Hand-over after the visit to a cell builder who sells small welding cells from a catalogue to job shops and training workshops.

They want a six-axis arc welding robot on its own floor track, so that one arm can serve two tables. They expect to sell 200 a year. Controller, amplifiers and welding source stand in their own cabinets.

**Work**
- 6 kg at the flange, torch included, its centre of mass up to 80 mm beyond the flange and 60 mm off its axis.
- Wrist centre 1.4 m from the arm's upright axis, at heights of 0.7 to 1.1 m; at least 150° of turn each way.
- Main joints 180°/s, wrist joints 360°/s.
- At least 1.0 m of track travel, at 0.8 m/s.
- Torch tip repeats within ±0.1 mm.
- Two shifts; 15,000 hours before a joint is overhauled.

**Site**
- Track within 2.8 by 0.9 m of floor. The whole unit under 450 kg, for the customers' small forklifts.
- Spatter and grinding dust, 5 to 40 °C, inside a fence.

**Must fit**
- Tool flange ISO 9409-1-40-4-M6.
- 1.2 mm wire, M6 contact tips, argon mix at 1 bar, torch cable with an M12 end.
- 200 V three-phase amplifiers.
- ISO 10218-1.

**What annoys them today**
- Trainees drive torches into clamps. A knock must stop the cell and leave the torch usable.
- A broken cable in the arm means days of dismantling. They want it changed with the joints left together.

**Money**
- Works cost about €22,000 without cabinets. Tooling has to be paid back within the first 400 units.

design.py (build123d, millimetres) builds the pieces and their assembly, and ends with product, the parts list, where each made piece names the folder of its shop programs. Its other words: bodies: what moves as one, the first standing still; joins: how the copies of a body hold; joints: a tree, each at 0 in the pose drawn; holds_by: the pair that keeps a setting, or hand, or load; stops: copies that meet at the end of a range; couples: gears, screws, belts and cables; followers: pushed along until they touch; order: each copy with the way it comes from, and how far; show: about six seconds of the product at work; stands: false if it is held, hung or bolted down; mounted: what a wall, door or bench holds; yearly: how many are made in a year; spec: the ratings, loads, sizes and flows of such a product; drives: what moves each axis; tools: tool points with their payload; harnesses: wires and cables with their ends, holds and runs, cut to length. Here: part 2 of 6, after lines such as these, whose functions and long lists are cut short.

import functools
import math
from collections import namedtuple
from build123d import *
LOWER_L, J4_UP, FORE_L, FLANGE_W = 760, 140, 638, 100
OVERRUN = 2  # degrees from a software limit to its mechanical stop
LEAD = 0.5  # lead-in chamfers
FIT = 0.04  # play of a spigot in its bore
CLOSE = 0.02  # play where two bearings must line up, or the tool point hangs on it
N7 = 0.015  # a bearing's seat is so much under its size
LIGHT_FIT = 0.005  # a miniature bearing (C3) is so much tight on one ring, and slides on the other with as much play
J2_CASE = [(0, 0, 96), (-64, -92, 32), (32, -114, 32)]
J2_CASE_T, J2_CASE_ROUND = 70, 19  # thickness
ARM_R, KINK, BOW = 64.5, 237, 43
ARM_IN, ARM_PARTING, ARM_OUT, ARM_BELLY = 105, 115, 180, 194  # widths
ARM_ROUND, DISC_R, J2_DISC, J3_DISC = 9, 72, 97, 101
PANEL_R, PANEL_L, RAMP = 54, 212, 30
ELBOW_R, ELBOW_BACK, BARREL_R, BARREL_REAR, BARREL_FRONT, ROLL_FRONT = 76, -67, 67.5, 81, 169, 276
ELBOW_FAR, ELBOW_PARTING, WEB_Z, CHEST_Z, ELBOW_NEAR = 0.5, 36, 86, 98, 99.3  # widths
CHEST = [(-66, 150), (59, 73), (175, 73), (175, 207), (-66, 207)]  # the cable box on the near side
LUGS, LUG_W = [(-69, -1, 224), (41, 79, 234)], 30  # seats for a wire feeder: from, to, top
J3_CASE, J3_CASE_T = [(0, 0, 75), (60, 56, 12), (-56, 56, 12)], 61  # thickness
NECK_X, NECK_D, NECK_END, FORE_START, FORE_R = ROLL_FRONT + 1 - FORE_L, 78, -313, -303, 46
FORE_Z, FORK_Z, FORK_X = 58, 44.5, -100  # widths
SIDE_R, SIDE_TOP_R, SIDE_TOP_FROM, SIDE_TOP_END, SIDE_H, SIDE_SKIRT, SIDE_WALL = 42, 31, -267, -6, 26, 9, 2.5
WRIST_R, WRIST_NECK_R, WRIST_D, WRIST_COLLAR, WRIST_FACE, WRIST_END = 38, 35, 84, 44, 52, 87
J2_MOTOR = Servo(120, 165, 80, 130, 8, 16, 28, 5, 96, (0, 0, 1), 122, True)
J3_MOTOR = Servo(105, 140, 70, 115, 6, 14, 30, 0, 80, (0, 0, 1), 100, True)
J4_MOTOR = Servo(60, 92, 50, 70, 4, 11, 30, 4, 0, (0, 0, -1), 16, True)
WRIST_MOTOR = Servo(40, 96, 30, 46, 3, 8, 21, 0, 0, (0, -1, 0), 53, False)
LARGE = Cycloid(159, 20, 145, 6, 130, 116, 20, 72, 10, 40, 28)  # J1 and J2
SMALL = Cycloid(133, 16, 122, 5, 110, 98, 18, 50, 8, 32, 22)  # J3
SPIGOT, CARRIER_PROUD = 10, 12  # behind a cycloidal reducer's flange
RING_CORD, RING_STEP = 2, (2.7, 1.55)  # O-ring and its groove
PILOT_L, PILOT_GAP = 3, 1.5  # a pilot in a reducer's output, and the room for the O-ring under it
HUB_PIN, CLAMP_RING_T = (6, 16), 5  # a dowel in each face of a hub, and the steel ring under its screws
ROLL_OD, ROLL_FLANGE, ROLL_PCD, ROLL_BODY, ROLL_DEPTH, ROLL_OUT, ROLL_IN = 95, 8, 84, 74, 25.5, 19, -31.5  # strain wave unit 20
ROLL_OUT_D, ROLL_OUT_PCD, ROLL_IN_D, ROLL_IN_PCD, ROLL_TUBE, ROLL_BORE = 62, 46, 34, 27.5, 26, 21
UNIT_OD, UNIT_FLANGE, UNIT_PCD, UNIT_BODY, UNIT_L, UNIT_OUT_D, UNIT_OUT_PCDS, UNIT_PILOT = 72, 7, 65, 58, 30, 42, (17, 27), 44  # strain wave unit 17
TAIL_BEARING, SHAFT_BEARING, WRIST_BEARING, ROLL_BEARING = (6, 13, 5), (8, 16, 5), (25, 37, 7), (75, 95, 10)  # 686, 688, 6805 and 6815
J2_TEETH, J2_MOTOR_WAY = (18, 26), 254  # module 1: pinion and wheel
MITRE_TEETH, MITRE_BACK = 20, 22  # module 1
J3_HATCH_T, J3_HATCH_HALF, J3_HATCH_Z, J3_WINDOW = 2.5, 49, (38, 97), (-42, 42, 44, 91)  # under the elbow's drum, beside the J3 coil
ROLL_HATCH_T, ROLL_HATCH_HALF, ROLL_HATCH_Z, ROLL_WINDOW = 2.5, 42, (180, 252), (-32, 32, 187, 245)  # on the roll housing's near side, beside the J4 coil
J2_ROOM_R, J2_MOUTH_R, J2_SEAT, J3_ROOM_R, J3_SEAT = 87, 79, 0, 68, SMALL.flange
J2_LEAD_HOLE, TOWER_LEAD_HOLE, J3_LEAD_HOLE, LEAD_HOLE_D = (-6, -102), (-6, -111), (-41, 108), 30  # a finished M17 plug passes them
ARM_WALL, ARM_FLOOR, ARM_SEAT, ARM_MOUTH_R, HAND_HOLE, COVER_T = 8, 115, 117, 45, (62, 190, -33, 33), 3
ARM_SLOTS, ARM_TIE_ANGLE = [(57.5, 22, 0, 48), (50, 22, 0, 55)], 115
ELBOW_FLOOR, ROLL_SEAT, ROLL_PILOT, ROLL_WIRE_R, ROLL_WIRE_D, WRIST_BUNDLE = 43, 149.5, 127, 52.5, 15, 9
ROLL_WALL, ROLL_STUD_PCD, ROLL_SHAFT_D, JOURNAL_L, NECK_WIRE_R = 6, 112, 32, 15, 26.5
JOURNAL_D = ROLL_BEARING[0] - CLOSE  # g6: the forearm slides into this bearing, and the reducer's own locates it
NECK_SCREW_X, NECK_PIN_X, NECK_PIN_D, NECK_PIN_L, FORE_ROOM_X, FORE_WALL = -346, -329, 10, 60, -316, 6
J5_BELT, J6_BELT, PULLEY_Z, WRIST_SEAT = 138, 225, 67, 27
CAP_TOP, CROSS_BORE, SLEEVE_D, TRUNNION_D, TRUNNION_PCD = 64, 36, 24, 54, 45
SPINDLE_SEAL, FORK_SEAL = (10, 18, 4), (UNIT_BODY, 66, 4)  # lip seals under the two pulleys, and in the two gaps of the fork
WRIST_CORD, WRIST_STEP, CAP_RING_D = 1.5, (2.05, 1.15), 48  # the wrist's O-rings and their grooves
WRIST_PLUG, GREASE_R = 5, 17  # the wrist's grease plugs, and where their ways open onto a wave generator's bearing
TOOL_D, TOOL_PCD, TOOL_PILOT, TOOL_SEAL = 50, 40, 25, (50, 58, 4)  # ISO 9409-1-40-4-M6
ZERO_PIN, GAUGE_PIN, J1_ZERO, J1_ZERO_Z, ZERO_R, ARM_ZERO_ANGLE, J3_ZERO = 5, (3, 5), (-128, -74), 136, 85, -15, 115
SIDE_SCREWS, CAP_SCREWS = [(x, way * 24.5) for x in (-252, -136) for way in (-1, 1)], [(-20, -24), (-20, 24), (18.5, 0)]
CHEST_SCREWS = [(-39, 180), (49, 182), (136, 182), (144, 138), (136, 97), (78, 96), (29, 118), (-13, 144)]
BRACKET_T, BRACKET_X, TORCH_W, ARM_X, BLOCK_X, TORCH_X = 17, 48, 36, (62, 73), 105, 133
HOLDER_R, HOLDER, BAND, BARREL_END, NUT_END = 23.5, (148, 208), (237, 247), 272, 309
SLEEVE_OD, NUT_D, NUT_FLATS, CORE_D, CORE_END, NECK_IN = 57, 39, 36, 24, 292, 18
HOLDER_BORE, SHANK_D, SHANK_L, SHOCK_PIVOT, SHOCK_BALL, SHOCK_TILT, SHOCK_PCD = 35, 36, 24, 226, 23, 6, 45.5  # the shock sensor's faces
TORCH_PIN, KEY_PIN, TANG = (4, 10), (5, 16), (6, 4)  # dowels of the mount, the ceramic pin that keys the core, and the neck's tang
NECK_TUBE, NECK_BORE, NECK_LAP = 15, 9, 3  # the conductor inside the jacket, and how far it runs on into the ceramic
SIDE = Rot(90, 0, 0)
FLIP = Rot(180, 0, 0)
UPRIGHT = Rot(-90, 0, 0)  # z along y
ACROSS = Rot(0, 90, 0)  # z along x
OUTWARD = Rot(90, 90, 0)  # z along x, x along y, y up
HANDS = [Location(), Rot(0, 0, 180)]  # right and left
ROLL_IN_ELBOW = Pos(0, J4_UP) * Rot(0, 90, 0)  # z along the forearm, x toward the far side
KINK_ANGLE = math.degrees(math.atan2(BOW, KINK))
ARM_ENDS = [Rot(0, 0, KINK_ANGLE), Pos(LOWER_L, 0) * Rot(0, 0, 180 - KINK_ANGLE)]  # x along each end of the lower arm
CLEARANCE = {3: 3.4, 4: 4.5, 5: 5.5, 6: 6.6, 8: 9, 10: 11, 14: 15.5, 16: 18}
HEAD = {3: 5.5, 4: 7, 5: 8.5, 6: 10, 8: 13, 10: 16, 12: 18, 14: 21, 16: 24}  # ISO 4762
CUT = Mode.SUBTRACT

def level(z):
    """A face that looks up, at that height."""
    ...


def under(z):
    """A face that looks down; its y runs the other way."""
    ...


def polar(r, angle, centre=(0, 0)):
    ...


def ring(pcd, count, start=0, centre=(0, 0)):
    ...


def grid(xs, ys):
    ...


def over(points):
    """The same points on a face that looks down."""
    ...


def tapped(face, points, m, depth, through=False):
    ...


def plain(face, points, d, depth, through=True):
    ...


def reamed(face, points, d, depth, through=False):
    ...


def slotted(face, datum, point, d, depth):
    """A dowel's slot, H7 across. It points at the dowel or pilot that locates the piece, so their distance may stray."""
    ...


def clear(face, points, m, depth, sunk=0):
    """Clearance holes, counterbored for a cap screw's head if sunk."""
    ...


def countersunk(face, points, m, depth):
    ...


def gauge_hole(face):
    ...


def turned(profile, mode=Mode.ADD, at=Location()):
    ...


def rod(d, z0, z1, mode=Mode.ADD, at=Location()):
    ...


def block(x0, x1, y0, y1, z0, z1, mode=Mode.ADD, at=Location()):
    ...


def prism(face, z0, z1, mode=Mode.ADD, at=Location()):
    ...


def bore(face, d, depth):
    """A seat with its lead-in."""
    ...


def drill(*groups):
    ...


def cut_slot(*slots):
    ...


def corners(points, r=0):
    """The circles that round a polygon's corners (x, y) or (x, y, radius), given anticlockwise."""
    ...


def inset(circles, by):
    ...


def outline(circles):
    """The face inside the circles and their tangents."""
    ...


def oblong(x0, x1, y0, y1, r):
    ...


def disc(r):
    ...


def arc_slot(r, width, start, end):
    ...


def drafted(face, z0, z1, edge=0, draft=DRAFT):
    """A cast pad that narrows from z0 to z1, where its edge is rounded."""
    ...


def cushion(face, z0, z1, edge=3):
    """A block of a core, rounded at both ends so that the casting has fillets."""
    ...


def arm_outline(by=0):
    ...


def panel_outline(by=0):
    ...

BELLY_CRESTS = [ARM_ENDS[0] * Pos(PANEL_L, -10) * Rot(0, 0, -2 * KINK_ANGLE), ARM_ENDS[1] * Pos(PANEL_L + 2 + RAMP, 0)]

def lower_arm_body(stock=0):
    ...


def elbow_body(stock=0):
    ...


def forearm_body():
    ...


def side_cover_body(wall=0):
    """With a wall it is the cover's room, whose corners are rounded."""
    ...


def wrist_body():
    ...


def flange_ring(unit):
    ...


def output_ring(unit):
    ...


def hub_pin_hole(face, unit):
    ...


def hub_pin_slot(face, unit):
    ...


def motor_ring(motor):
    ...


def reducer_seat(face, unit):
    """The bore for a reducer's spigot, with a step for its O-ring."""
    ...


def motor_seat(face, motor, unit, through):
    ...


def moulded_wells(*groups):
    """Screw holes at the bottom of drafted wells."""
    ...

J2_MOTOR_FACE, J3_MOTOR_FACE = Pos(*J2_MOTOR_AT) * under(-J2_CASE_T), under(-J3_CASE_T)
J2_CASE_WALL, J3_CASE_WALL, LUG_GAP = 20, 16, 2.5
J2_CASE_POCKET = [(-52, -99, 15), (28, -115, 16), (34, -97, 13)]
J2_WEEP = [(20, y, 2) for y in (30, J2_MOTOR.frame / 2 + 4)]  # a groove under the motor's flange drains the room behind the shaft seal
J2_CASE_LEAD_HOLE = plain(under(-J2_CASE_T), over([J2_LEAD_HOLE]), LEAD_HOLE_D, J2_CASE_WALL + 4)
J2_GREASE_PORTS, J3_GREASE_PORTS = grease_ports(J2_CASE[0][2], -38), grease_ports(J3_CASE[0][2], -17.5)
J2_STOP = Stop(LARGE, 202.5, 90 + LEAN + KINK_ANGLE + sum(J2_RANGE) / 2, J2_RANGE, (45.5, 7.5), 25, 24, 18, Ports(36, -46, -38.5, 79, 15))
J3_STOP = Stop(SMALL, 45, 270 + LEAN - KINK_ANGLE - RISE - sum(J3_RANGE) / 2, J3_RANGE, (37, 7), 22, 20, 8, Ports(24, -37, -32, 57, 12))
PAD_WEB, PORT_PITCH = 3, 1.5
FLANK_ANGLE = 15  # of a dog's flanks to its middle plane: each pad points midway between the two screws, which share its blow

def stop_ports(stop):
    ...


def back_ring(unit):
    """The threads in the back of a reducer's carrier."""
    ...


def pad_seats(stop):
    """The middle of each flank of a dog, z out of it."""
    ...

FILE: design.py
def dog_face(stop):
    outer, (across, along) = stop.unit.carrier / 2, stop.seat
    (x0, y0), (x1, y1) = [polar(along, FLANK_ANGLE + 90, polar(across + way * stop.d / 2, FLANK_ANGLE)) for way in (-1, 1)]
    with BuildSketch() as plan:
        with BuildLine():
            ThreePointArc((x1, -y1), (outer, 0), (x1, y1))
            Line((x1, y1), (x0, y0))
            ThreePointArc((x0, y0), (outer - stop.d, 0), (x0, -y0))
            Line((x0, -y0), (x1, -y1))
        make_face()
    return plan.face()


def dog_holes(stop):
    return clear(level(stop.height), back_ring(stop.unit)[:2], stop.unit.out_screw, stop.height), *[tapped(seat, [(0, 0)], 4, 9) for seat in pad_seats(stop)]


def pad_hole(stop):
    return clear(level(stop.pad), dog_holes(stop)[1].points, 4, stop.pad, stop.pad - PAD_WEB)


def stop_dog(stop):
    with BuildPart() as dog:
        prism(dog_face(stop), 0, stop.height)
        drill(*dog_holes(stop))
    return dog.part


def pad_outline(stop):
    return stepped((stop.d, 0, stop.pad), lead=0.3)


def stop_pad(stop):
    with BuildPart() as pad:
        lathe_shape(pad_outline(stop))
        drill(pad_hole(stop))
    return pad.part


def make_shoulder_stop_dog():
    return stop_dog(J2_STOP)


def make_shoulder_stop_pad():
    return stop_pad(J2_STOP)


def make_elbow_stop_dog():
    return stop_dog(J3_STOP)


def make_elbow_stop_pad():
    return stop_pad(J3_STOP)


def case_holes(unit, motor, face):
    return tapped(level(0), flange_ring(unit), unit.screw, 16), tapped(face, motor_ring(motor), motor.screw, motor.screw + 6)


def case_room(stop, deep):
    """The gear room, less the lug that the stop's pads meet at each end of the travel."""
    unit, middle = stop.unit, stop.middle + stop.at + 180
    half = 180 - (stop.travel[1] - stop.travel[0]) / 2 - OVERRUN - FLANK_ANGLE
    r, nose = unit.body / 2 - 3, polar((stop.seat[1] + stop.pad) / math.sin(math.radians(half)), middle)
    lug = corners([nose, polar(r, middle - half, nose), polar(r, middle + half, nose)], 3)
    with BuildPart() as room:
        add(drafted(disc(r), 4, -deep, 3))
        if unit is LARGE:  # cored out behind the flange, and right behind the reducer's seat so that the case goes on over the pads
            turned([(0, -deep), (r + 10, -deep), (r + 16, 6 - deep), (r + 16, -26), (r + 12, -22), (r + 4, -22), (r + 4, -13), (r - 1, -8), (0, -8)])
            for x in (r, -r - 30):  # but for the ports' bosses
                block(x, x + 30, -2 * r, stop.ports.y + stop.ports.m / 2 + 8, -deep, -20, CUT)
        add(drafted(outline(lug), -deep - 1, -CARRIER_PROUD - LUG_GAP), mode=CUT)
    return room.part


def shoulder_case_body():
    return drafted(outline(J2_CASE), 0, -J2_CASE_T, J2_CASE_ROUND)


def shoulder_case_room():
    return [case_room(J2_STOP, J2_CASE_T - J2_CASE_WALL), drafted(outline(J2_CASE_POCKET), 4, J2_CASE_WALL - J2_CASE_T, 3, 2)]


def make_shoulder_gear_case():
    with BuildPart() as case:
        add(shoulder_case_body())
        add(shoulder_case_room(), mode=CUT)
        reducer_seat(level(0), LARGE)
        motor_seat(J2_MOTOR_FACE, J2_MOTOR, LARGE, J2_CASE_WALL + 1)
        prism(outline(J2_WEEP), -4, 0, CUT, J2_MOTOR_FACE)
        stop_ports(J2_STOP)
        drill(*case_holes(LARGE, J2_MOTOR, J2_MOTOR_FACE), J2_CASE_LEAD_HOLE, *J2_GREASE_PORTS)
    return case.part


def elbow_case_body():
    return drafted(outline(J3_CASE), 0, -J3_CASE_T, 9)


def elbow_case_room():
    return [case_room(J3_STOP, J3_CASE_T - J3_CASE_WALL)]


def make_elbow_gear_case():
    with BuildPart() as case:
        add(elbow_case_body())
        add(elbow_case_room(), mode=CUT)
        reducer_seat(level(0), SMALL)
        motor_seat(J3_MOTOR_FACE, J3_MOTOR, SMALL, J3_CASE_WALL + 1)
        stop_ports(J3_STOP)
        drill(*case_holes(SMALL, J3_MOTOR, J3_MOTOR_FACE), *J3_GREASE_PORTS)
    return case.part


J2_HUB_L, J3_HUB_L = J2_DISC - J2_SEAT - LARGE.out, J3_DISC - J3_SEAT - SMALL.out


def stepped(*steps, lead=LEAD):
    """The outline (r, z) of a turned piece from its steps (diameter, from, to), with a chamfer at each end."""
    points = [(d / 2, z) for d, z0, z1 in steps for z in (z0, z1)]
    (r0, z0), (r1, z1) = points[0], points[-1]
    return [(r0 - lead, z0), (r0, z0 + abs(lead)), *points[1:-1], (r1, z1 - abs(lead)), (r1 - lead, z1)]


def bored(*steps):
    return stepped(*steps, lead=-0.3)


def lathe_shape(outside, inside=None):
    turned([*outside, *(inside[::-1] if inside else [(0, outside[-1][1]), (0, outside[0][1])])])


def hub_outline(unit, length):
    return stepped((unit.pilot - FIT, -PILOT_L, 0), (unit.out_pcd + 2 * unit.out_screw, 0, length), (unit.pilot - FIT, length, length + PILOT_L))


def hub_holes(unit, length):
    return clear(level(length), output_ring(unit), unit.out_screw, length)


def joint_hub(unit, length):
    with BuildPart() as hub:
        lathe_shape(hub_outline(unit, length))
        drill(hub_holes(unit, length), hub_pin_hole(level(length), unit))
        cut_slot(hub_pin_slot(under(0), unit))
    return hub.part


def make_shoulder_hub():
    return joint_hub(LARGE, J2_HUB_L)


def make_elbow_hub():
    return joint_hub(SMALL, J3_HUB_L)


def clamp_ring_size(unit):
    return unit.out_pcd - HEAD[unit.out_screw] - 1, unit.out_pcd + HEAD[unit.out_screw]


def clamp_ring_outline(unit):
    inner, outer = clamp_ring_size(unit)
    return stepped((outer, 0, CLAMP_RING_T), lead=0.3), bored((inner, 0, CLAMP_RING_T))


def clamp_ring(unit):  # spreads the screws' full preload over the arm's casting
    with BuildPart() as clamp:
        lathe_shape(*clamp_ring_outline(unit))
        drill(hub_holes(unit, CLAMP_RING_T))
    return clamp.part


def make_shoulder_clamp_ring():
    return clamp_ring(LARGE)


def make_elbow_clamp_ring():
    return clamp_ring(SMALL)


def flank(module, teeth, backlash):
    """Half a 20 degree involute tooth from root to tip, as (radius, degrees from its middle)."""
    r = module * teeth / 2
    base, root, tip = r * math.cos(math.radians(20)), r - 1.25 * module, r + module
    involute = lambda radius: math.tan(math.acos(base / radius)) - math.acos(base / radius)
    half = lambda radius: math.degrees((math.pi * module / 2 - backlash) / (2 * r) + involute(r) - involute(max(radius, base)))
    low = max(base, root)
    return [(radius, half(radius)) for radius in [root] * (root < base) + [low, (low + tip) / 2, tip]]


def gear_face(module, teeth, backlash):
    side, edges = flank(module, teeth, backlash), []
    for k in range(teeth):
        up, down = [[polar(r, 360 * k / teeth + way * a) for r, a in side] for way in (-1, 1)]
        edges += [Edge.make_three_point_arc(*up[-3:]), Edge.make_line(up[-1], down[-1]), Edge.make_three_point_arc(*down[-3:])]
        edges += [Edge.make_line(*p[:2]) for p in (up, down) if len(side) > 3]
        edges.append(Edge.make_line(down[0], polar(side[0][0], 360 * (k + 1) / teeth - side[0][1])))
    return Face(Wire(edges))


J2_BACKLASH, J2_PINION_END, J2_FACE = 0.05, J2_CASE_T - CARRIER_PROUD - 1.5, 13  # from the motor's flange
J2_PINION = stepped((LARGE.gear, 4, 32), (15, 32, J2_PINION_END - J2_FACE), (J2_TEETH[0] + 2, J2_PINION_END - J2_FACE, J2_PINION_END))
J2_PINION_SEAT = J2_PINION_END - 6.5
J2_PINION_BORE = bored((J2_MOTOR.shaft, 4, J2_MOTOR.reach), (5.5, J2_MOTOR.reach, J2_PINION_SEAT), (9.5, J2_PINION_SEAT, J2_PINION_END))
J2_PINION_KEY, J2_KEY_RELIEF = J2_MOTOR.shaft / 2 + 2.3, (22, 3)  # DIN 6885, and the groove that the keyway runs out into


def make_shoulder_pinion():
    with BuildPart() as pinion:
        rod(40, 0, J2_PINION_END - J2_FACE)
        prism(gear_face(1, J2_TEETH[0], J2_BACKLASH), J2_PINION_END - J2_FACE, J2_PINION_END)
        turned([*J2_PINION, *J2_PINION_BORE[::-1]], Mode.INTERSECT)
        rod(J2_KEY_RELIEF[0], J2_MOTOR.reach - J2_KEY_RELIEF[1], J2_MOTOR.reach, CUT)
        block(0, J2_PINION_KEY, -J2_MOTOR.key / 2, J2_MOTOR.key / 2, 0, J2_MOTOR.reach - 1, CUT)
    return pinion.part


# ======== Lower arm ========
PANEL_SCREWS = [(-49.5, 0), *grid((50, PANEL_L - 14), (-42, 42))]
ARM_JOINTS = list(zip(ARM_ENDS, (LARGE, SMALL), (J2_DISC, J3_DISC), ARM_SLOTS))
ARM_HUB_HOLES = [clear(end * level(ARM_SEAT), output_ring(unit), unit.out_screw, ARM_SEAT - face) for end, unit, face, _ in ARM_JOINTS]
ARM_PIN_SLOTS = [hub_pin_slot(end * under(face), unit) for end, unit, face, _ in ARM_JOINTS]
ARM_RING_SEATS = [(inner / 2 - 0.5, outer / 2 + 0.5) for inner, outer in map(clamp_ring_size, (LARGE, SMALL))]
ARM_ZERO_HOLES = [reamed(end * under(ARM_IN), over([polar(ZERO_R, ARM_ZERO_ANGLE)]), ZERO_PIN, ARM_FLOOR - ARM_IN, True) for end in ARM_ENDS]
ARM_EARTH_HOLE = tapped(ARM_ENDS[0] * level(ARM_SEAT + 2), [(108, -20)], 4, 8)
HOSE_BOSSES, HOSE_Z = (KINK + 70, LOWER_L - KINK - 70), 150  # on the arm's back, for the clamps of weld lead, gas hose and wire conduit
ARM_HOSE_HOLES = tapped(UPRIGHT * level(BOW + ARM_R), [(x + u, -HOSE_Z) for x in HOSE_BOSSES for u in (-15, 15)], 6, 12)
ARM_PANEL_HOLES = [tapped(end * level(ARM_OUT), PANEL_SCREWS, 3, ARM_WALL, True) for end in ARM_ENDS]
ARM_DISC_TIES = [tapped(end * under(face), over([polar(slot[0] + 2, ARM_TIE_ANGLE)]), 4, 9) for end, _, face, slot in ARM_JOINTS]
ARM_FLOOR_TIES = [tapped(end * level(ARM_SEAT + 2), [(165, 0)], 4, 8) for end in ARM_ENDS]
ARM_CENTRES = [plain(end * under(face), [(0, 0)], 6, ARM_SEAT + 2 - face) for end, _, face, _ in ARM_JOINTS]  # for the fixture's screws
CENTRE_D, CENTRE_DEPTH = 14, 9


def lower_arm_room(prints=1):
    with BuildPart() as room:
        add(cushion(outline(arm_outline(ARM_WALL + 2)), ARM_OUT - 3 * ARM_WALL, ARM_BELLY - ARM_WALL, 4))
        for end, crest in zip(ARM_ENDS, BELLY_CRESTS):
            block(-100, PANEL_L + ARM_WALL + 4, -100, 100, 0, ARM_BELLY, CUT, end)
            block(-100, -ARM_WALL / 2, -100, 100, 0, ARM_BELLY, CUT, crest)
        add(cushion(outline(arm_outline(ARM_WALL + 1)), ARM_FLOOR, ARM_OUT - ARM_WALL, 4))
        for end in ARM_ENDS:
            rod(2 * ARM_MOUTH_R + 2, ARM_FLOOR, ARM_SEAT + 2, CUT, end)
            rod(24, ARM_FLOOR, ARM_SEAT + 2, CUT, end * Pos(*ARM_FLOOR_TIES[0].points[0]))
            rod(2 * ARM_MOUTH_R, ARM_OUT - ARM_WALL, ARM_OUT + prints, at=end)
            prism(outline(oblong(*HAND_HOLE, 16)), ARM_OUT - ARM_WALL, ARM_OUT + prints, at=end)
        rod(24, ARM_FLOOR, ARM_SEAT + 2, CUT, ARM_ENDS[0] * Pos(*ARM_EARTH_HOLE.points[0]))
        for x, y in ARM_HOSE_HOLES.points:
            add(ARM_HOSE_HOLES.face * Pos(x, y) * drafted(disc(9), -ARM_WALL, -19, 3, 5), mode=CUT)
    return room.part


def make_lower_arm():
    with BuildPart() as arm:
        add(lower_arm_body())
        add(lower_arm_room(), mode=CUT)
        for end, unit, face, slot in ARM_JOINTS:
            bore(end * under(face), unit.pilot, 4)
            turned([(0, 0), (CENTRE_D / 2, 0), (CENTRE_D / 2, -CENTRE_DEPTH), (0, -CENTRE_DEPTH - 0.3 * CENTRE_D)], CUT, end * under(face))
            prism(arc_slot(*slot), face, ARM_SEAT + 3, CUT, end)
        for end, (inner, outer) in zip(ARM_ENDS, ARM_RING_SEATS):
            turned([(inner, ARM_SEAT), (outer, ARM_SEAT), (outer, ARM_SEAT + 3), (inner, ARM_SEAT + 3)], CUT, end)
        cut_slot(*ARM_PIN_SLOTS)
        drill(*ARM_CENTRES, *ARM_HUB_HOLES, *ARM_ZERO_HOLES, *ARM_PANEL_HOLES, *ARM_DISC_TIES, *ARM_FLOOR_TIES, ARM_EARTH_HOLE, ARM_HOSE_HOLES)
    return arm.part


PANEL_HOLES = countersunk(level(COVER_T), PANEL_SCREWS, 3, COVER_T)


def make_arm_cover():
    with BuildPart() as cover:
        prism(outline(panel_outline()), 0, COVER_T)
        drill(PANEL_HOLES)
    return cover.part


# ======== Elbow and roll joint ========
def chest_outline(by, r):
    return inset(corners([(min(x, BARREL_FRONT - 1), y) for x, y in CHEST], by + r), by)


ELBOW_FLANGE_HOLES = clear(level(J3_SEAT + SMALL.out - 2), flange_ring(SMALL), SMALL.screw, SMALL.out - 2, SMALL.screw + 0.5)
ELBOW_COVER_HOLES = tapped(level(CHEST_Z), CHEST_SCREWS, 4, 8)
ELBOW_TIE_HOLES = [tapped(level(J3_SEAT + SMALL.out - 2), [(61, 0)], 4, 9), tapped(level(ELBOW_FLOOR), [(108, J4_UP)], 4, 5, True), tapped(level(ELBOW_FLOOR), [(4, 166)], 4, 7, True)]
ELBOW_LEAD_HOLE = plain(under(ELBOW_PARTING), over([J3_LEAD_HOLE]), LEAD_HOLE_D, ELBOW_FLOOR - ELBOW_PARTING + 0.5)
ELBOW_REDUCER_HOLES = tapped(ROLL_IN_ELBOW * level(ROLL_SEAT), ring(ROLL_PCD, 12, 15), 3, 9)
ELBOW_STUD_HOLES = tapped(ROLL_IN_ELBOW * level(BARREL_FRONT - 3), ring(ROLL_STUD_PCD, 4, 45), 5, 12)
ELBOW_WIRE_HOLE = plain(ROLL_IN_ELBOW * level(BARREL_FRONT - 3), [(-ROLL_WIRE_R, 0)], ROLL_WIRE_D, 27)
ELBOW_MOTOR_HOLES = tapped(ROLL_IN_ELBOW * under(BARREL_REAR), motor_ring(J4_MOTOR), J4_MOTOR.screw, 12, True)
FEEDER_HOLES = [tapped(UPRIGHT * level(y), grid((x0 + 10, x1 - 10), [-ELBOW_PARTING - LUG_W / 2]), 8, 15) for x0, x1, y in LUGS]
ELBOW_ZERO_HOLE = reamed(level(WEB_Z), [polar(ZERO_R, 270 - KINK_ANGLE - J3_ZERO + ARM_ZERO_ANGLE)], ZERO_PIN, 10)
ELBOW_EARTH_HOLE = tapped(level(ELBOW_FLOOR), [(76, 164)], 4, ELBOW_FLOOR - ELBOW_PARTING, True)
CHEST_MOUTH = corners([(-28, 162), (66, 105), (132, 105), (132, 173), (-28, 173)], 5)
J3_HATCH_R = ELBOW_R - J3_HATCH_T
J3_HATCH_SEAT = (J3_HATCH_R + 9, 18, 269 - J3_HATCH_HALF, 271 + J3_HATCH_HALF)
J3_HATCH_HOLES = [countersunk(Rot(0, 0, way * (J3_HATCH_HALF - 5)) * SIDE * level(ELBOW_R), grid([0], (J3_HATCH_Z[0] + 10, J3_HATCH_Z[1] - 10)), 3, J3_HATCH_T + 0.1) for way in (-1, 1)]
J3_HATCH_THREADS = [tapped(holes.face * level(-J3_HATCH_T), holes.points, 3, J3_HATCH_R - J3_ROOM_R + 0.1, True) for holes in J3_HATCH_HOLES]


def elbow_room(prints=1):
    """The core of the J3 drum and the cable box."""
    with BuildPart() as room:
        add(cushion(outline(chest_outline(9, 4)), ELBOW_FLOOR, CHEST_Z - 12))
        add(cushion(outline(oblong(ELBOW_BACK + 9, 150, 84, 190, 6)), ELBOW_FLOOR, WEB_Z - 7))
        block(140, 200, 0, 250, 0, 100, CUT)
        block(34, J3_ROOM_R - 1, 0, 100, ELBOW_FLOOR, WEB_Z - 7)
        rod(2 * J3_ROOM_R, J3_SEAT + SMALL.out - 2, ELBOW_NEAR + prints)
        prism(outline(CHEST_MOUTH), CHEST_Z - 13, ELBOW_NEAR + prints)
    return room.part


def barrel_room():
    with BuildPart() as room:
        rod(2 * BARREL_R - 18, BARREL_REAR + 12, ROLL_SEAT - 13.5)
        block(-100, 5 - ELBOW_FLOOR, -100, 100, 0, 200, CUT)
    return ROLL_IN_ELBOW * room.part


def make_elbow_housing():
    with BuildPart() as elbow:
        add(elbow_body())
        add([elbow_room(), barrel_room()], mode=CUT)
        bore(under(ELBOW_FAR), SMALL.od + 1, J3_SEAT - ELBOW_FAR)
        bore(under(J3_SEAT), SMALL.body + FIT, SMALL.out)
        bore(ROLL_IN_ELBOW * level(BARREL_FRONT), ROLL_PILOT, 3)
        rod(ROLL_OD + 1, ROLL_SEAT, BARREL_FRONT, CUT, ROLL_IN_ELBOW)
        bore(ROLL_IN_ELBOW * level(ROLL_SEAT), ROLL_BODY + CLOSE, 15)
        rod(J4_MOTOR.pilot + FIT, BARREL_REAR - 1, BARREL_REAR + 13, CUT, ROLL_IN_ELBOW)
        drill(ELBOW_FLANGE_HOLES, ELBOW_COVER_HOLES, *ELBOW_TIE_HOLES, ELBOW_LEAD_HOLE, ELBOW_REDUCER_HOLES, ELBOW_STUD_HOLES, ELBOW_WIRE_HOLE, ELBOW_MOTOR_HOLES)
        prism(arc_slot(*J3_HATCH_SEAT), J3_HATCH_Z[0] - 0.5, ELBOW_NEAR + 1, CUT)
        prism(outline(oblong(*J3_WINDOW, 10)), J3_ROOM_R - 16, ELBOW_R, CUT, SIDE)
        drill(*FEEDER_HOLES, ELBOW_ZERO_HOLE, ELBOW_EARTH_HOLE, *J3_HATCH_THREADS)
    return elbow.part


def make_elbow_hatch():  # a rolled band that lies flush in the drum
    with BuildPart() as hatch:
        with BuildSketch(Plane.XZ.rotated((0, 0, 270 - J3_HATCH_HALF))):
            add(outline(oblong(J3_HATCH_R, ELBOW_R, *J3_HATCH_Z, 0)))
        revolve(axis=Axis.Z, revolution_arc=2 * J3_HATCH_HALF)
        drill(*J3_HATCH_HOLES)
    return hatch.part


CHEST_COVER_T = 2
CHEST_COVER_HOLES = clear(level(CHEST_COVER_T), CHEST_SCREWS, 4, CHEST_COVER_T)


def make_elbow_cover():
    with BuildPart() as cover:
        prism(outline(chest_outline(15, 4)), 0, CHEST_COVER_T)
        drill(CHEST_COVER_HOLES)
    return cover.part


COUPLING, COUPLING_KEY = stepped((ROLL_IN_D + 4, -18, 3)), J4_MOTOR.shaft / 2 + 1.8
COUPLING_BORE = bored((J4_MOTOR.shaft, -18, 0), (ROLL_IN_D + FIT, 0, 3))
COUPLING_HOLES = clear(under(-18), ring(ROLL_IN_PCD, 6), 3, 18, 2)


def make_roll_coupling():
    with BuildPart() as hub:
        lathe_shape(COUPLING, COUPLING_BORE)
        block(0, COUPLING_KEY, -J4_MOTOR.key / 2, J4_MOTOR.key / 2, -18, 0, CUT)  # DIN 6885
        drill(COUPLING_HOLES)
    return hub.part


ROLL_FACE = ROLL_SEAT + ROLL_OUT
ROLL_SHAFT = stepped((ROLL_TUBE + 5 - CLOSE, ROLL_FACE - 0.8, ROLL_FACE), (58, ROLL_FACE, ROLL_FACE + 10), (ROLL_SHAFT_D - CLOSE, ROLL_FACE + 10, FORE_L + FORE_ROOM_X), lead=0.3)
ROLL_SHAFT_HOLES = clear(level(ROLL_FACE + 10), ring(ROLL_OUT_PCD, 8), 4, 10)
ROLL_SHAFT_THREAD = tapped(level(FORE_L + NECK_SCREW_X) * UPRIGHT * level(ROLL_SHAFT_D / 2), [(0, 0)], 8, ROLL_SHAFT_D, True)
ROLL_SHAFT_PIN = reamed(level(FORE_L + NECK_PIN_X) * UPRIGHT * level(ROLL_SHAFT_D / 2), [(0, 0)], NECK_PIN_D, ROLL_SHAFT_D, True)


def make_roll_shaft():
    with BuildPart() as shaft:
        lathe_shape(ROLL_SHAFT)
        rod(ROLL_TUBE + 1, ROLL_FACE - 1, ROLL_FACE + 2, CUT)
        drill(ROLL_SHAFT_HOLES, ROLL_SHAFT_THREAD, ROLL_SHAFT_PIN)
    return shaft.part


ROLL_BEARING_Z = ROLL_FRONT + 1 - JOURNAL_L
ROLL_WEB, CIRCLIP_GROOVE = ROLL_BEARING_Z - 9, (98.5, 3.15)  # DIN 472
ROLL_HOUSING, ROLL_NOSE = stepped((ROLL_PILOT - CLOSE, BARREL_FRONT - 2.5, BARREL_FRONT), (2 * BARREL_R - 3, BARREL_FRONT, BARREL_FRONT + 7), (2 * BARREL_R, BARREL_FRONT + 7, ROLL_FRONT)), 14
ROLL_HOUSING_BORE = bored((2 * (BARREL_R - ROLL_WALL), BARREL_FRONT - 2.5, ROLL_WEB), (ROLL_BEARING[1] - N7, ROLL_WEB, ROLL_BEARING_Z + ROLL_BEARING[2]),
                          (ROLL_BEARING[1] - 5, ROLL_BEARING_Z + ROLL_BEARING[2], ROLL_FRONT - 3), (NECK_D + 2, ROLL_FRONT - 3, ROLL_FRONT))

ROLL_HOUSING_HOLES = clear(level(ROLL_FRONT), ELBOW_STUD_HOLES.points, 5, ROLL_FRONT - ROLL_WEB, 10)
ROLL_GAUGE_HOLE = gauge_hole(level(ROLL_WEB + 4) * UPRIGHT * level(BARREL_R))  # its mate is the mouth of the neck pin's hole
ROLL_NEAR = HANDS[1] * OUTWARD  # z toward the near side, y along the forearm
ROLL_HATCH_HOLES = [countersunk(Rot(0, 0, way * (ROLL_HATCH_HALF - 5)) * ROLL_NEAR * level(BARREL_R + ROLL_HATCH_T), grid([0], (ROLL_HATCH_Z[0] + 10, ROLL_HATCH_Z[1] - 10)), 3, ROLL_HATCH_T + 0.1) for way in (-1, 1)]
ROLL_HATCH_THREADS = [tapped(holes.face * level(-ROLL_HATCH_T), holes.points, 3, ROLL_WALL + 0.1, True) for holes in ROLL_HATCH_HOLES]


def make_roll_housing():
    with BuildPart() as housing:
        lathe_shape([*ROLL_HOUSING[:-2], (BARREL_R, ROLL_FRONT)])
        fillet(housing.faces().sort_by(Axis.Z)[-1].edges(), ROLL_NOSE)
        turned([(0, BARREL_FRONT - 2.5), *ROLL_HOUSING_BORE, (0, ROLL_FRONT)], CUT)
        rod(CIRCLIP_GROOVE[0], ROLL_BEARING_Z - CIRCLIP_GROOVE[1], ROLL_BEARING_Z, CUT)
        prism(outline(oblong(*ROLL_WINDOW, 10)), BARREL_R - 17, BARREL_R + 1, CUT, ROLL_NEAR)
        drill(ROLL_HOUSING_HOLES, ROLL_GAUGE_HOLE, *ROLL_HATCH_THREADS)
    return housing.part


def make_roll_hatch():  # a rolled band that lies on the housing, whose wall stays whole under it for the screws
    with BuildPart() as hatch:
        with BuildSketch(Plane.XZ.rotated((0, 0, 180 - ROLL_HATCH_HALF))):
            add(outline(oblong(BARREL_R, BARREL_R + ROLL_HATCH_T, *ROLL_HATCH_Z, 0)))
        revolve(axis=Axis.Z, revolution_arc=2 * ROLL_HATCH_HALF)
        drill(*ROLL_HATCH_HOLES)
    return hatch.part


# ======== Forearm and wrist ========
SIDES = [Location(), FLIP]  # near: the J5 belt; far: the J6 belt
UNIT_Z = WRIST_SEAT + UNIT_L
UNIT_RING, UNIT_INNER_RING, UNIT_OUTER_RING = ring(UNIT_PCD, 8, 22.5), ring(UNIT_OUT_PCDS[0], 6), ring(UNIT_OUT_PCDS[1], 8, 22.5)
PLATE_SCREWS = [(-12.5, -27), (-12.5, 27), (28, 0)]  # from the motor's axis
# Each motor is plugged in outside, and passes its window with the plugs on. On the far side the J6 window widens into a hand opening over sockets, tie and earth screw
WINDOW_FRONT, WINDOW_HALF, HAND_OPENING = 23, 21, (-297, -259, 33)
J5_WINDOW, J6_WINDOW = [oblong(-x - back, WINDOW_FRONT - x, -WINDOW_HALF, WINDOW_HALF, 3.5) for x, back in ((J5_BELT, 50), (J6_BELT, 31))]
HAND_WINDOW_SIDE = [(WINDOW_FRONT - J6_BELT, WINDOW_HALF), (HAND_OPENING[1], WINDOW_HALF), (HAND_OPENING[1], HAND_OPENING[2]), (HAND_OPENING[0], HAND_OPENING[2])]
MOTOR_WINDOWS = [(J5_WINDOW, J6_WINDOW), (J5_WINDOW, corners(HAND_WINDOW_SIDE + over(HAND_WINDOW_SIDE[::-1]), 3.5))]
FORE_UNIT_HOLES = [tapped(side * level(UNIT_Z - UNIT_FLANGE), UNIT_RING, 3, UNIT_Z - UNIT_FLANGE - FORK_Z + 1, True) for side in SIDES]
FORE_COVER_HOLES = [tapped(side * level(FORE_Z), SIDE_SCREWS, 3, 8, True) for side in SIDES]
FORE_PLATE_HOLES = [tapped(side * Pos(-x, 0, FORE_Z), PLATE_SCREWS, 4, 8, True) for side, x in zip(SIDES, (J5_BELT, J6_BELT))]
FORE_NECK_HOLES = [clear(side * UPRIGHT * level(FORE_R - 3), [(NECK_SCREW_X, 0)], 8, 30, 12) for side in SIDES]
FORE_PIN_HOLE = reamed(UPRIGHT * level(FORE_R), [(NECK_PIN_X, 0)], NECK_PIN_D, 2 * FORE_R, True)
FORE_WIRE_HOLE = plain(ACROSS * under(NECK_X - JOURNAL_L), [(-NECK_WIRE_R, 0)], ROLL_WIRE_D, FORE_ROOM_X - NECK_X + JOURNAL_L)
FORE_TIE_HOLE = tapped(level(FORE_Z), [(-283, 0)], 4, 8, True)
FORE_EARTH_HOLE = tapped(level(FORE_Z), [(-272, -26)], 4, 8, True)
FORE_GAUGE_HOLE = gauge_hole(level(FORK_Z + 5) * ACROSS * level(FORE_R))


def forearm_room(prints=1):
    with BuildPart() as room:
        block(FORE_ROOM_X, FORK_X - FORE_WALL, FORE_WALL - FORE_R, FORE_R - FORE_WALL, 8 - FORE_Z, FORE_Z - 8)
        chamfer(room.edges().filter_by(Axis.Y).group_by(Axis.X)[0], 10)
        fillet(room.edges(), 4)
        for side, windows in zip(SIDES, MOTOR_WINDOWS):
            for window in windows:
                prism(outline(inset(window, 2)), 0, FORE_Z + prints, at=side)
    return room.part


def make_forearm():
    with BuildPart() as arm:
        add(forearm_body())
        turned([(0, NECK_X - JOURNAL_L), *stepped((JOURNAL_D, NECK_X - JOURNAL_L, NECK_X + 1)), (0, NECK_X + 1)], at=ACROSS)
        add(forearm_room(), mode=CUT)
        bore(ACROSS * under(NECK_X - JOURNAL_L), ROLL_SHAFT_D, FORE_WIRE_HOLE.depth)
        for side, windows in zip(SIDES, MOTOR_WINDOWS):
            for window in windows:
                prism(outline(window), 0, FORE_Z, CUT, side)
            bore(side * level(FORE_Z), UNIT_OD + 0.5, FORE_Z - UNIT_Z + UNIT_FLANGE)
            bore(side * level(UNIT_Z - UNIT_FLANGE), UNIT_BODY + FIT, 8)
        drill(*FORE_UNIT_HOLES, *FORE_COVER_HOLES, *FORE_PLATE_HOLES, *FORE_NECK_HOLES, FORE_PIN_HOLE, FORE_WIRE_HOLE, FORE_TIE_HOLE, FORE_EARTH_HOLE, FORE_GAUGE_HOLE)
    return arm.part


SIDE_COVER_HOLES = [clear(level(SIDE_H), points, 3, SIDE_H, sunk) for points, sunk in ((SIDE_SCREWS, 3), (CAP_SCREWS, 5))]


def make_forearm_cover():
    with BuildPart() as cover:
        add(side_cover_body())
        add(side_cover_body(SIDE_WALL), mode=CUT)
        for points, foot in ((SIDE_SCREWS, 0), (CAP_SCREWS, CAP_TOP - FORE_Z)):
            for x, y in points:
                turned([(0, foot), (3.5, foot), (3.8, SIDE_H - 11), (4.8, SIDE_H - 9), (5, SIDE_H - 1), (0, SIDE_H - 1)], at=Pos(x, y))
        moulded_wells(*SIDE_COVER_HOLES)
    return cover.part


MOTOR_PLATE_HOLES = tapped(level(COVER_T), motor_ring(WRIST_MOTOR), WRIST_MOTOR.screw, COVER_T, True)


def make_motor_plate():  # slides to tension the belt
    with BuildPart() as plate:
        with BuildSketch():
            side = [(35, 20.5), (-5.5, 20.5), (-5.5, 32.5), (-21, 32.5)]
            add(outline(corners(side + over(side[::-1]), 3)))
            Circle(WRIST_MOTOR.pilot / 2 + 0.15, mode=CUT)
            with Locations(*PLATE_SCREWS):
                SlotCenterToCenter(3, CLEARANCE[4], mode=CUT)
        extrude(amount=COVER_T)
        drill(MOTOR_PLATE_HOLES)
    return plate.part


CAP_COVER_HOLES = tapped(level(CAP_TOP), CAP_SCREWS, 3, 6)
CAP_LIP, SEAL_SEAT = UNIT_Z + SHAFT_BEARING[2], PULLEY_Z - SPINDLE_SEAL[2]
INPUT_CAP = stepped((UNIT_PILOT - FIT, UNIT_Z - 1.5, UNIT_Z), (UNIT_OD, UNIT_Z, CAP_TOP), (SPINDLE_SEAL[1] + 7, CAP_TOP, PULLEY_Z))
INPUT_CAP_BORE = bored((SHAFT_BEARING[1] + LIGHT_FIT, UNIT_Z - 1.5, CAP_LIP), (14, CAP_LIP, SEAL_SEAT), (SPINDLE_SEAL[1], SEAL_SEAT, PULLEY_Z))
INPUT_CAP_HOLES = [clear(level(CAP_TOP), UNIT_RING, 3, CAP_TOP - UNIT_Z, 3)._replace(top_d=6), tapped(level(CAP_TOP), CAP_SCREWS[:2], 3, CAP_TOP - UNIT_Z, True),
                   CAP_COVER_HOLES._replace(points=CAP_SCREWS[2:])]  # blind where it lies over the grease room
J5_GREASE_PORTS = tapped(level(CAP_TOP), grid([0], (-GREASE_R, GREASE_R)), WRIST_PLUG, CAP_TOP - UNIT_Z + 1.5, True)  # inlet and outlet


def make_input_cap():
    with BuildPart() as cap:
        lathe_shape(INPUT_CAP, INPUT_CAP_BORE)
        with BuildSketch(Plane.XY.offset(UNIT_Z)):
            Circle(CAP_RING_D / 2 + WRIST_STEP[0])
            Circle(CAP_RING_D / 2, mode=CUT)
        extrude(amount=WRIST_STEP[1], mode=CUT)
        drill(*INPUT_CAP_HOLES, J5_GREASE_PORTS)
    return cap.part


WRIST_BEARING_Z, FORK_SEAL_Z = 46, WRIST_D / 2 - FORK_SEAL[2]
BEARING_CAP = stepped((UNIT_BODY, FORK_SEAL_Z - 1, UNIT_Z - UNIT_FLANGE), (UNIT_OD, UNIT_Z - UNIT_FLANGE, CAP_TOP))  # the fork's far seal runs on its spigot
BEARING_CAP_BORE = bored((WRIST_BEARING[1] + 1, FORK_SEAL_Z - 1, WRIST_BEARING_Z - 1.5), (WRIST_BEARING[1] - N7, WRIST_BEARING_Z - 0.5, WRIST_BEARING_Z + WRIST_BEARING[2]), (31, WRIST_BEARING_Z + WRIST_BEARING[2], CAP_TOP))
BEARING_CAP_HOLES = [INPUT_CAP_HOLES[0]._replace(depth=CAP_TOP - UNIT_Z + UNIT_FLANGE), CAP_COVER_HOLES]


def make_bearing_cap():
    with BuildPart() as cap:
        lathe_shape(BEARING_CAP, BEARING_CAP_BORE)
        drill(*BEARING_CAP_HOLES)
    return cap.part


WRIST_OUTPUT_HOLES = clear(level(WRIST_SEAT), UNIT_OUTER_RING, 4, 7)
WRIST_TRUNNION_HOLES = tapped(under(-WRIST_SEAT), ring(TRUNNION_PCD, 4, 45), 3, 8)
WRIST_UNIT_HOLES = tapped(SIDE * level(WRIST_FACE), UNIT_RING, 3, 6)
WRIST_GAUGE_HOLE = gauge_hole(level(20) * ACROSS * level(WRIST_R))
TAIL_Z = WRIST_SEAT - TAIL_BEARING[2] - 0.5  # the bend shaft's second bearing, beyond the reducer
TAIL_HOLE = plain(level(WRIST_SEAT), [(0, 0)], TAIL_BEARING[1] - 2, WRIST_OUTPUT_HOLES.depth)
# Grease goes in at the front and comes out at the back: straight into the mitre gears' room, and round a corner and through the sleeve's flange to the J6 unit
MITRE_GREASE_PORTS = [tapped(Rot(0, angle, 0) * level(WRIST_R), [(0, 0)], WRIST_PLUG, WRIST_R - CROSS_BORE / 2 + 0.5, True) for angle in (90, -90)]
J6_GREASE_PORTS = [tapped(Rot(0, angle, 0) * level(WRIST_NECK_R), [(0, -WRIST_R)], WRIST_PLUG, WRIST_NECK_R - GREASE_R) for angle in (90, -90)]
J6_GREASE_WAYS, SLEEVE_GREASE_WAYS = [plain(face, grid((-GREASE_R, GREASE_R), [0]), 3, depth) for face, depth in ((SIDE * level(WRIST_FACE - 4), WRIST_FACE - 4 - WRIST_R), (level(WRIST_FACE + 2), 6))]


def make_wrist_housing():
    with BuildPart() as wrist:
        add(wrist_body())
        bore(level(WRIST_D / 2), UNIT_BODY + 2, WRIST_D / 2 - WRIST_SEAT - 2)
        bore(level(WRIST_SEAT + 2), UNIT_OUT_D + FIT, 2)
        bore(under(-WRIST_D / 2), UNIT_BODY + 2, WRIST_D / 2 - WRIST_SEAT)
        for side in SIDES:
            bore(side * level(WRIST_D / 2), *FORK_SEAL[1:])
        for face, d in ((under(-WRIST_SEAT), CROSS_BORE), (SIDE * level(WRIST_FACE), UNIT_PILOT)):
            rod(d + 2 * WRIST_STEP[0], -WRIST_STEP[1], 0, CUT, face)
        bore(under(-WRIST_SEAT), CROSS_BORE, 2 * WRIST_SEAT - WRIST_OUTPUT_HOLES.depth)
        bore(SIDE * level(WRIST_FACE), UNIT_PILOT + 0.5, 4)
        bore(SIDE * level(WRIST_FACE - 4), SLEEVE_D, WRIST_FACE - 14)
        bore(level(WRIST_SEAT), TAIL_BEARING[1] - LIGHT_FIT, WRIST_SEAT - TAIL_Z)
        drill(TAIL_HOLE, WRIST_OUTPUT_HOLES, WRIST_TRUNNION_HOLES, WRIST_UNIT_HOLES, WRIST_GAUGE_HOLE, *MITRE_GREASE_PORTS, *J6_GREASE_PORTS, J6_GREASE_WAYS)
    return wrist.part


def bearing_pair(end):
    """The bore of a cartridge: a bearing at each end, against the shoulders between them."""
    _, d, w = SHAFT_BEARING
    return bored((d - LIGHT_FIT, MITRE_BACK, MITRE_BACK + w), (13.5, MITRE_BACK + w, end - 2 - w), (d + LIGHT_FIT, end - 2 - w, end))


TRUNNION = stepped((CROSS_BORE - FIT, MITRE_BACK, WRIST_SEAT), (TRUNNION_D, WRIST_SEAT, WRIST_SEAT + 6), (28, WRIST_SEAT + 6, WRIST_BEARING_Z), (WRIST_BEARING[0] + 0.01, WRIST_BEARING_Z, WRIST_BEARING_Z + WRIST_BEARING[2]),
                   (WRIST_BEARING[0] - 0.5, WRIST_BEARING_Z + WRIST_BEARING[2] + 1, PULLEY_Z))
TRUNNION_BORE = [*bearing_pair(CAP_LIP)[:-2], *bored((SHAFT_BEARING[1] + LIGHT_FIT, CAP_LIP, SEAL_SEAT), (SPINDLE_SEAL[1], SEAL_SEAT, PULLEY_Z))[2:]]
TRUNNION_HOLES = clear(level(WRIST_SEAT + 6), WRIST_TRUNNION_HOLES.points, 3, 6)


def make_wrist_trunnion():
    with BuildPart() as trunnion:
        lathe_shape(TRUNNION, TRUNNION_BORE)
        drill(TRUNNION_HOLES)
    return trunnion.part


SLEEVE = stepped((SLEEVE_D + 0.03, MITRE_BACK, WRIST_FACE - 4), (UNIT_PILOT - FIT, WRIST_FACE - 4, WRIST_FACE + 2))  # s6 in H7


def make_bearing_sleeve():  # it is pressed in over two guide pins in the grease ways
    with BuildPart() as sleeve:
        lathe_shape(SLEEVE, bearing_pair(WRIST_FACE + 2))
        drill(SLEEVE_GREASE_WAYS)
    return sleeve.part


Spindle = namedtuple("Spindle", "start steps end flats")  # steps: each diameter, and where it ends
SPINDLE_D, SPINDLE_SEAT, SPINDLE_COLLAR, SPINDLE_FLAT, WAVE_END = SHAFT_BEARING[0] - LIGHT_FIT, SHAFT_BEARING[0] + LIGHT_FIT, SPINDLE_SEAL[0], 3.5, 15


def collared(collar, end):
    """Only the bearing's seat beside the collar is tight. Under a pulley the collar is the hardened and ground track of a lip seal."""
    return [(SPINDLE_D, collar - SHAFT_BEARING[2]), (SPINDLE_SEAT, collar), (SPINDLE_COLLAR, end)]


J5_SHAFT = Spindle(TAIL_Z - 0.5, [(TAIL_BEARING[0] - LIGHT_FIT, TAIL_Z + TAIL_BEARING[2] + 0.1), *collared(CAP_LIP, PULLEY_Z)],
                   PULLEY_Z + 12, [(TAIL_Z + TAIL_BEARING[2] - 1, UNIT_Z - 3), (PULLEY_Z + 2, PULLEY_Z + 12)])
CROSS_SHAFT = Spindle(9, collared(CAP_LIP - 2, PULLEY_Z), PULLEY_Z + 12, [(9, MITRE_BACK - 2), (PULLEY_Z + 2, PULLEY_Z + 12)])
J6_SHAFT = Spindle(9, collared(WRIST_FACE, WRIST_FACE + 2), WRIST_FACE + WAVE_END, [(9, MITRE_BACK - 2), (WRIST_FACE + 3, WRIST_FACE + WAVE_END)])


def spindle_outline(s):
    steps = [*s.steps, (SPINDLE_D, s.end)]
    points = stepped(*[(d, z0, z1) for (d, z1), z0 in zip(steps, [s.start] + [z for _, z in steps])])
    for k, ((r0, z0), (r1, z1)) in enumerate(zip(points, points[1:])):
        if {2 * r0, 2 * r1} == {SPINDLE_D, SPINDLE_SEAT}:  # a 1 mm taper leads onto the bearing's seat
            points[k:k + 2] = [(r0, z0 - (r0 < r1)), (r1, z1 + (r1 < r0))]
    return points


def wrist_shaft(s):
    with BuildPart() as shaft:
        lathe_shape(spindle_outline(s))
        for z0, z1 in s.flats:
            block(SPINDLE_FLAT, 6, -5, 5, z0, z1, CUT)
    return shaft.part


def make_bend_shaft():
    return wrist_shaft(J5_SHAFT)


def make_cross_shaft():
    return wrist_shaft(CROSS_SHAFT)


def make_twist_shaft():
    return wrist_shaft(J6_SHAFT)


WRIST_CAP = stepped((WRIST_D, WRIST_FACE + 0.2, WRIST_END))
WRIST_CAP_BORE = bored((UNIT_OD + FIT, WRIST_FACE + 0.2, WRIST_FACE + UNIT_FLANGE), (UNIT_BODY + 1.2, WRIST_FACE + UNIT_FLANGE, WRIST_END - 7), (TOOL_SEAL[1], WRIST_END - 7, WRIST_END - 1.5), (TOOL_D + 1, WRIST_END - 1.5, WRIST_END))
WRIST_CAP_HOLES = plain(level(WRIST_END), UNIT_RING, 3.8, WRIST_END - WRIST_FACE - UNIT_FLANGE)
CAP_GAUGE_HOLE = gauge_hole(level(WRIST_END - 6) * ACROSS * under(-WRIST_D / 2))


def make_wrist_cap():
    with BuildPart() as cap:
        lathe_shape(WRIST_CAP, WRIST_CAP_BORE)
        drill(WRIST_CAP_HOLES, CAP_GAUGE_HOLE)
    return cap.part


UNIT_OUT = WRIST_FACE + UNIT_L
TOOL_FLANGE, TOOL_RECESS = stepped((TOOL_D, UNIT_OUT - 2, FLANGE_W)), 11
TOOL_UNIT_HOLES = clear(level(FLANGE_W - TOOL_RECESS), UNIT_INNER_RING, 4, FLANGE_W - TOOL_RECESS - UNIT_OUT)
TOOL_HOLES = [tapped(level(FLANGE_W), ring(TOOL_PCD, 4, 45), 6, 11.5), reamed(level(FLANGE_W), [(TOOL_PCD / 2, 0)], 6, 7)]
TOOL_GAUGE_HOLE = gauge_hole(level(FLANGE_W - 6) * ACROSS * under(-TOOL_D / 2))


def make_tool_flange():
    with BuildPart() as flange:
        lathe_shape(TOOL_FLANGE)
        bore(under(UNIT_OUT - 2), UNIT_OUT_D + FIT, 2)
        bore(level(FLANGE_W), TOOL_PILOT, TOOL_RECESS)
        drill(TOOL_UNIT_HOLES, *TOOL_HOLES, TOOL_GAUGE_HOLE)
    return flange.part


# ======== Torch ========
BRACKET_TOP = FLANGE_W + BRACKET_T
BRACKET_JOINT = [(-FLANGE_W - BRACKET_T / 2, y) for y in (-6, 6)]  # on a face that looks along x
HOLDER_JOINT = [(-z, 0) for z in (163, 193)]
BRACKET_PINS, HOLDER_PINS = [(-FLANGE_W - BRACKET_T / 2, y) for y in (-14, 14)], [(-160, 7.5), (-197, -7.5)]
TORCH_PIN_DEPTH = TORCH_PIN[1] / 2 + 0.3


def torch_pin_holes(face, points):
    return reamed(face, points, TORCH_PIN[0], TORCH_PIN_DEPTH)


def torch_pin_slot(face, datum, point):
    return slotted(face, datum, point, TORCH_PIN[0], TORCH_PIN_DEPTH)


BRACKET_HOLES = clear(level(BRACKET_TOP), TOOL_HOLES[0].points, 6, BRACKET_T, 6.5)._replace(top_d=10.4)
BRACKET_PIN_SLOT = slotted(under(FLANGE_W), (0, 0), *TOOL_HOLES[1].points, 6, 6)
BRACKET_THREADS = tapped(ACROSS * level(BRACKET_X), BRACKET_JOINT, 5, 12)
BRACKET_PIN_HOLES = torch_pin_holes(ACROSS * level(BRACKET_X), BRACKET_PINS)
BRACKET_R = 26.5


def bracket_face():
    with BuildSketch() as plan:
        Circle(BRACKET_R)
        Rectangle(BRACKET_X, TORCH_W, align=(Align.MIN, Align.CENTER))
        fillet([v for v in plan.vertices() if 0 < v.X < BRACKET_R], 6)
    return plan.face()


def make_torch_bracket():
    with BuildPart() as bracket:
        prism(bracket_face(), FLANGE_W, BRACKET_TOP)
        lathe_shape(stepped((TOOL_PILOT - FIT, FLANGE_W - 5, FLANGE_W + 1)))
        drill(BRACKET_HOLES, BRACKET_THREADS, BRACKET_PIN_HOLES)
        cut_slot(BRACKET_PIN_SLOT)
    return bracket.part


TORCH_ARM = corners([(BRACKET_X, FLANGE_W), (ARM_X[1], FLANGE_W, 3), (ARM_X[1], HOLDER[1] + 5, 2), (ARM_X[0], HOLDER[1] + 5, 2), (ARM_X[0], BRACKET_TOP + ARM_X[0] - BRACKET_X, 10), (BRACKET_X, BRACKET_TOP)])
TORCH_ARM_HOLES = [clear(ACROSS * level(ARM_X[1]), BRACKET_JOINT, 5, ARM_X[1] - BRACKET_X, 5), clear(ACROSS * under(ARM_X[0]), HOLDER_JOINT, 5, ARM_X[1] - ARM_X[0], 7)]
TORCH_ARM_PINS = [(ACROSS * level(ARM_X[1]), HOLDER_PINS), (ACROSS * under(BRACKET_X), BRACKET_PINS)]
TORCH_ARM_PIN_HOLES = [torch_pin_holes(face, pins[:1]) for face, pins in TORCH_ARM_PINS]
TORCH_ARM_PIN_SLOTS = [torch_pin_slot(face, *pins) for face, pins in TORCH_ARM_PINS]


def make_torch_arm():
    with BuildPart() as arm:
        prism(outline(TORCH_ARM), -TORCH_W / 2, TORCH_W / 2, at=SIDE)
        drill(*TORCH_ARM_HOLES, *TORCH_ARM_PIN_HOLES)
        cut_slot(*TORCH_ARM_PIN_SLOTS)
    return arm.part


TORCH_BLOCK = corners([(ARM_X[1], HOLDER[0]), (94, HOLDER[0], 1), (97, HOLDER[0] + 7, 6), (BLOCK_X, HOLDER[0] + 7), (BLOCK_X, HOLDER[1] - 5), (97, HOLDER[1] - 5, 6), (94, HOLDER[1], 1), (ARM_X[1], HOLDER[1])])
BLOCK_POCKET, BLOCK_POCKET_DEPTH = oblong(ARM_X[1] + 4, 97, 169, 187, 4), 6
TORCH_BLOCK_HOLES = clear(ACROSS * under(ARM_X[1]), HOLDER_JOINT, 5, BLOCK_X - ARM_X[1])
TORCH_BLOCK_PIN_HOLES = [torch_pin_holes(ACROSS * under(ARM_X[1]), over(HOLDER_PINS)), torch_pin_holes(ACROSS * level(BLOCK_X), HOLDER_PINS)]


def make_torch_block():
    with BuildPart() as spacer:
        prism(outline(TORCH_BLOCK), -TORCH_W / 2, TORCH_W / 2, at=SIDE)
        for way in (1, -1):
            prism(outline(BLOCK_POCKET), way * TORCH_W / 2, way * (TORCH_W / 2 - BLOCK_POCKET_DEPTH), CUT, SIDE)
        drill(TORCH_BLOCK_HOLES, *TORCH_BLOCK_PIN_HOLES)
    return spacer.part


HOLDER_THREADS = tapped(ACROSS * under(BLOCK_X - TORCH_X), HOLDER_JOINT, 5, TORCH_X - BLOCK_X - HOLDER_BORE / 2 + 1, True)
SHOCK_PIN_HOLE = torch_pin_holes(under(HOLDER[1]), [(-SHOCK_PCD / 2, 0)])  # the sensor's shank centres it, and this dowel sets its angle
HOLDER_PIN_HOLE = torch_pin_holes(HOLDER_THREADS.face, over(HOLDER_PINS[:1]))
HOLDER_PIN_SLOTS = [torch_pin_slot(HOLDER_THREADS.face, *over(HOLDER_PINS)), torch_pin_slot(level(HOLDER[1]), (0, 0), *SHOCK_PIN_HOLE.points)]
HOLDER_SET_HOLES = [tapped(level(HOLDER[1] - SHANK_L / 2) * Rot(0, 0, angle) * ACROSS * level(HOLDER_R), [(0, 0)], 4, 6.5, True) for angle in (-62.5, 62.5)]


def holder_section():
    with BuildSketch() as section:
        Circle(HOLDER_R)
        with PolarLocations(HOLDER_R, 11, -125, 275):
            Circle(2.5, mode=CUT)
        Rectangle(TORCH_X - BLOCK_X, 22, align=(Align.MAX, Align.CENTER))
        Circle(HOLDER_BORE / 2, mode=CUT)
    return section.face()


def make_torch_holder():
    with BuildPart() as holder:
        prism(holder_section(), *HOLDER)
        bore(level(HOLDER[1]), SHANK_D, SHANK_L + 1)
        drill(HOLDER_THREADS, HOLDER_PIN_HOLE, *HOLDER_SET_HOLES)
        cut_slot(*HOLDER_PIN_SLOTS)
    return holder.part


# The welding current runs through core, neck, tip holder and contact tip. Solid insulation covers them all: the stem's sleeve, ring and bush,
# the nut's cover, the neck's jacket and the ceramic under the nozzle.
CORE_TOP, CORE_BORE, COVER_START = HOLDER[0] - 6, 8, BARREL_END + 1
STEM_D, STEM_SLEEVE_D, CORE_COLLAR_D, CORE_COLLAR, BUSH_NECK, BUSH_FLOOR = 16, 17.6, 30, (BAND[1] + 5, BAND[1] + 16), 29, BARREL_END - 5
UNION_D, NUT_START, NUT_LIP, NUT_TOP = 30, BARREL_END + 7, CORE_END + 8, CORE_END + 11  # the brass nut inside its cover
CORE_THREAD_END = NUT_START - 4
CABLE_THREAD, CABLE_THREAD_L, NIPPLE_BORE, NIPPLE_SEAT = 12, 20, 10.2, CORE_TOP + 25
NIPPLE_D, NIPPLE_L, NIPPLE_FLATS, LINER_NUT_L, LINER_NUT_SLOT = 10, 8, 6, 6, 1.5
GAS_RING, GAS_RING_AT = (NECK_TUBE - 0.5, RING_CORD), CORE_END - NECK_IN / 2  # in the core's bore: it seals round the neck, however deep that goes in
GAS_GROOVE_D, GAS_GROOVE_W, NECK_LEAD = NECK_TUBE + 2 * RING_STEP[1], RING_STEP[0], 0.8
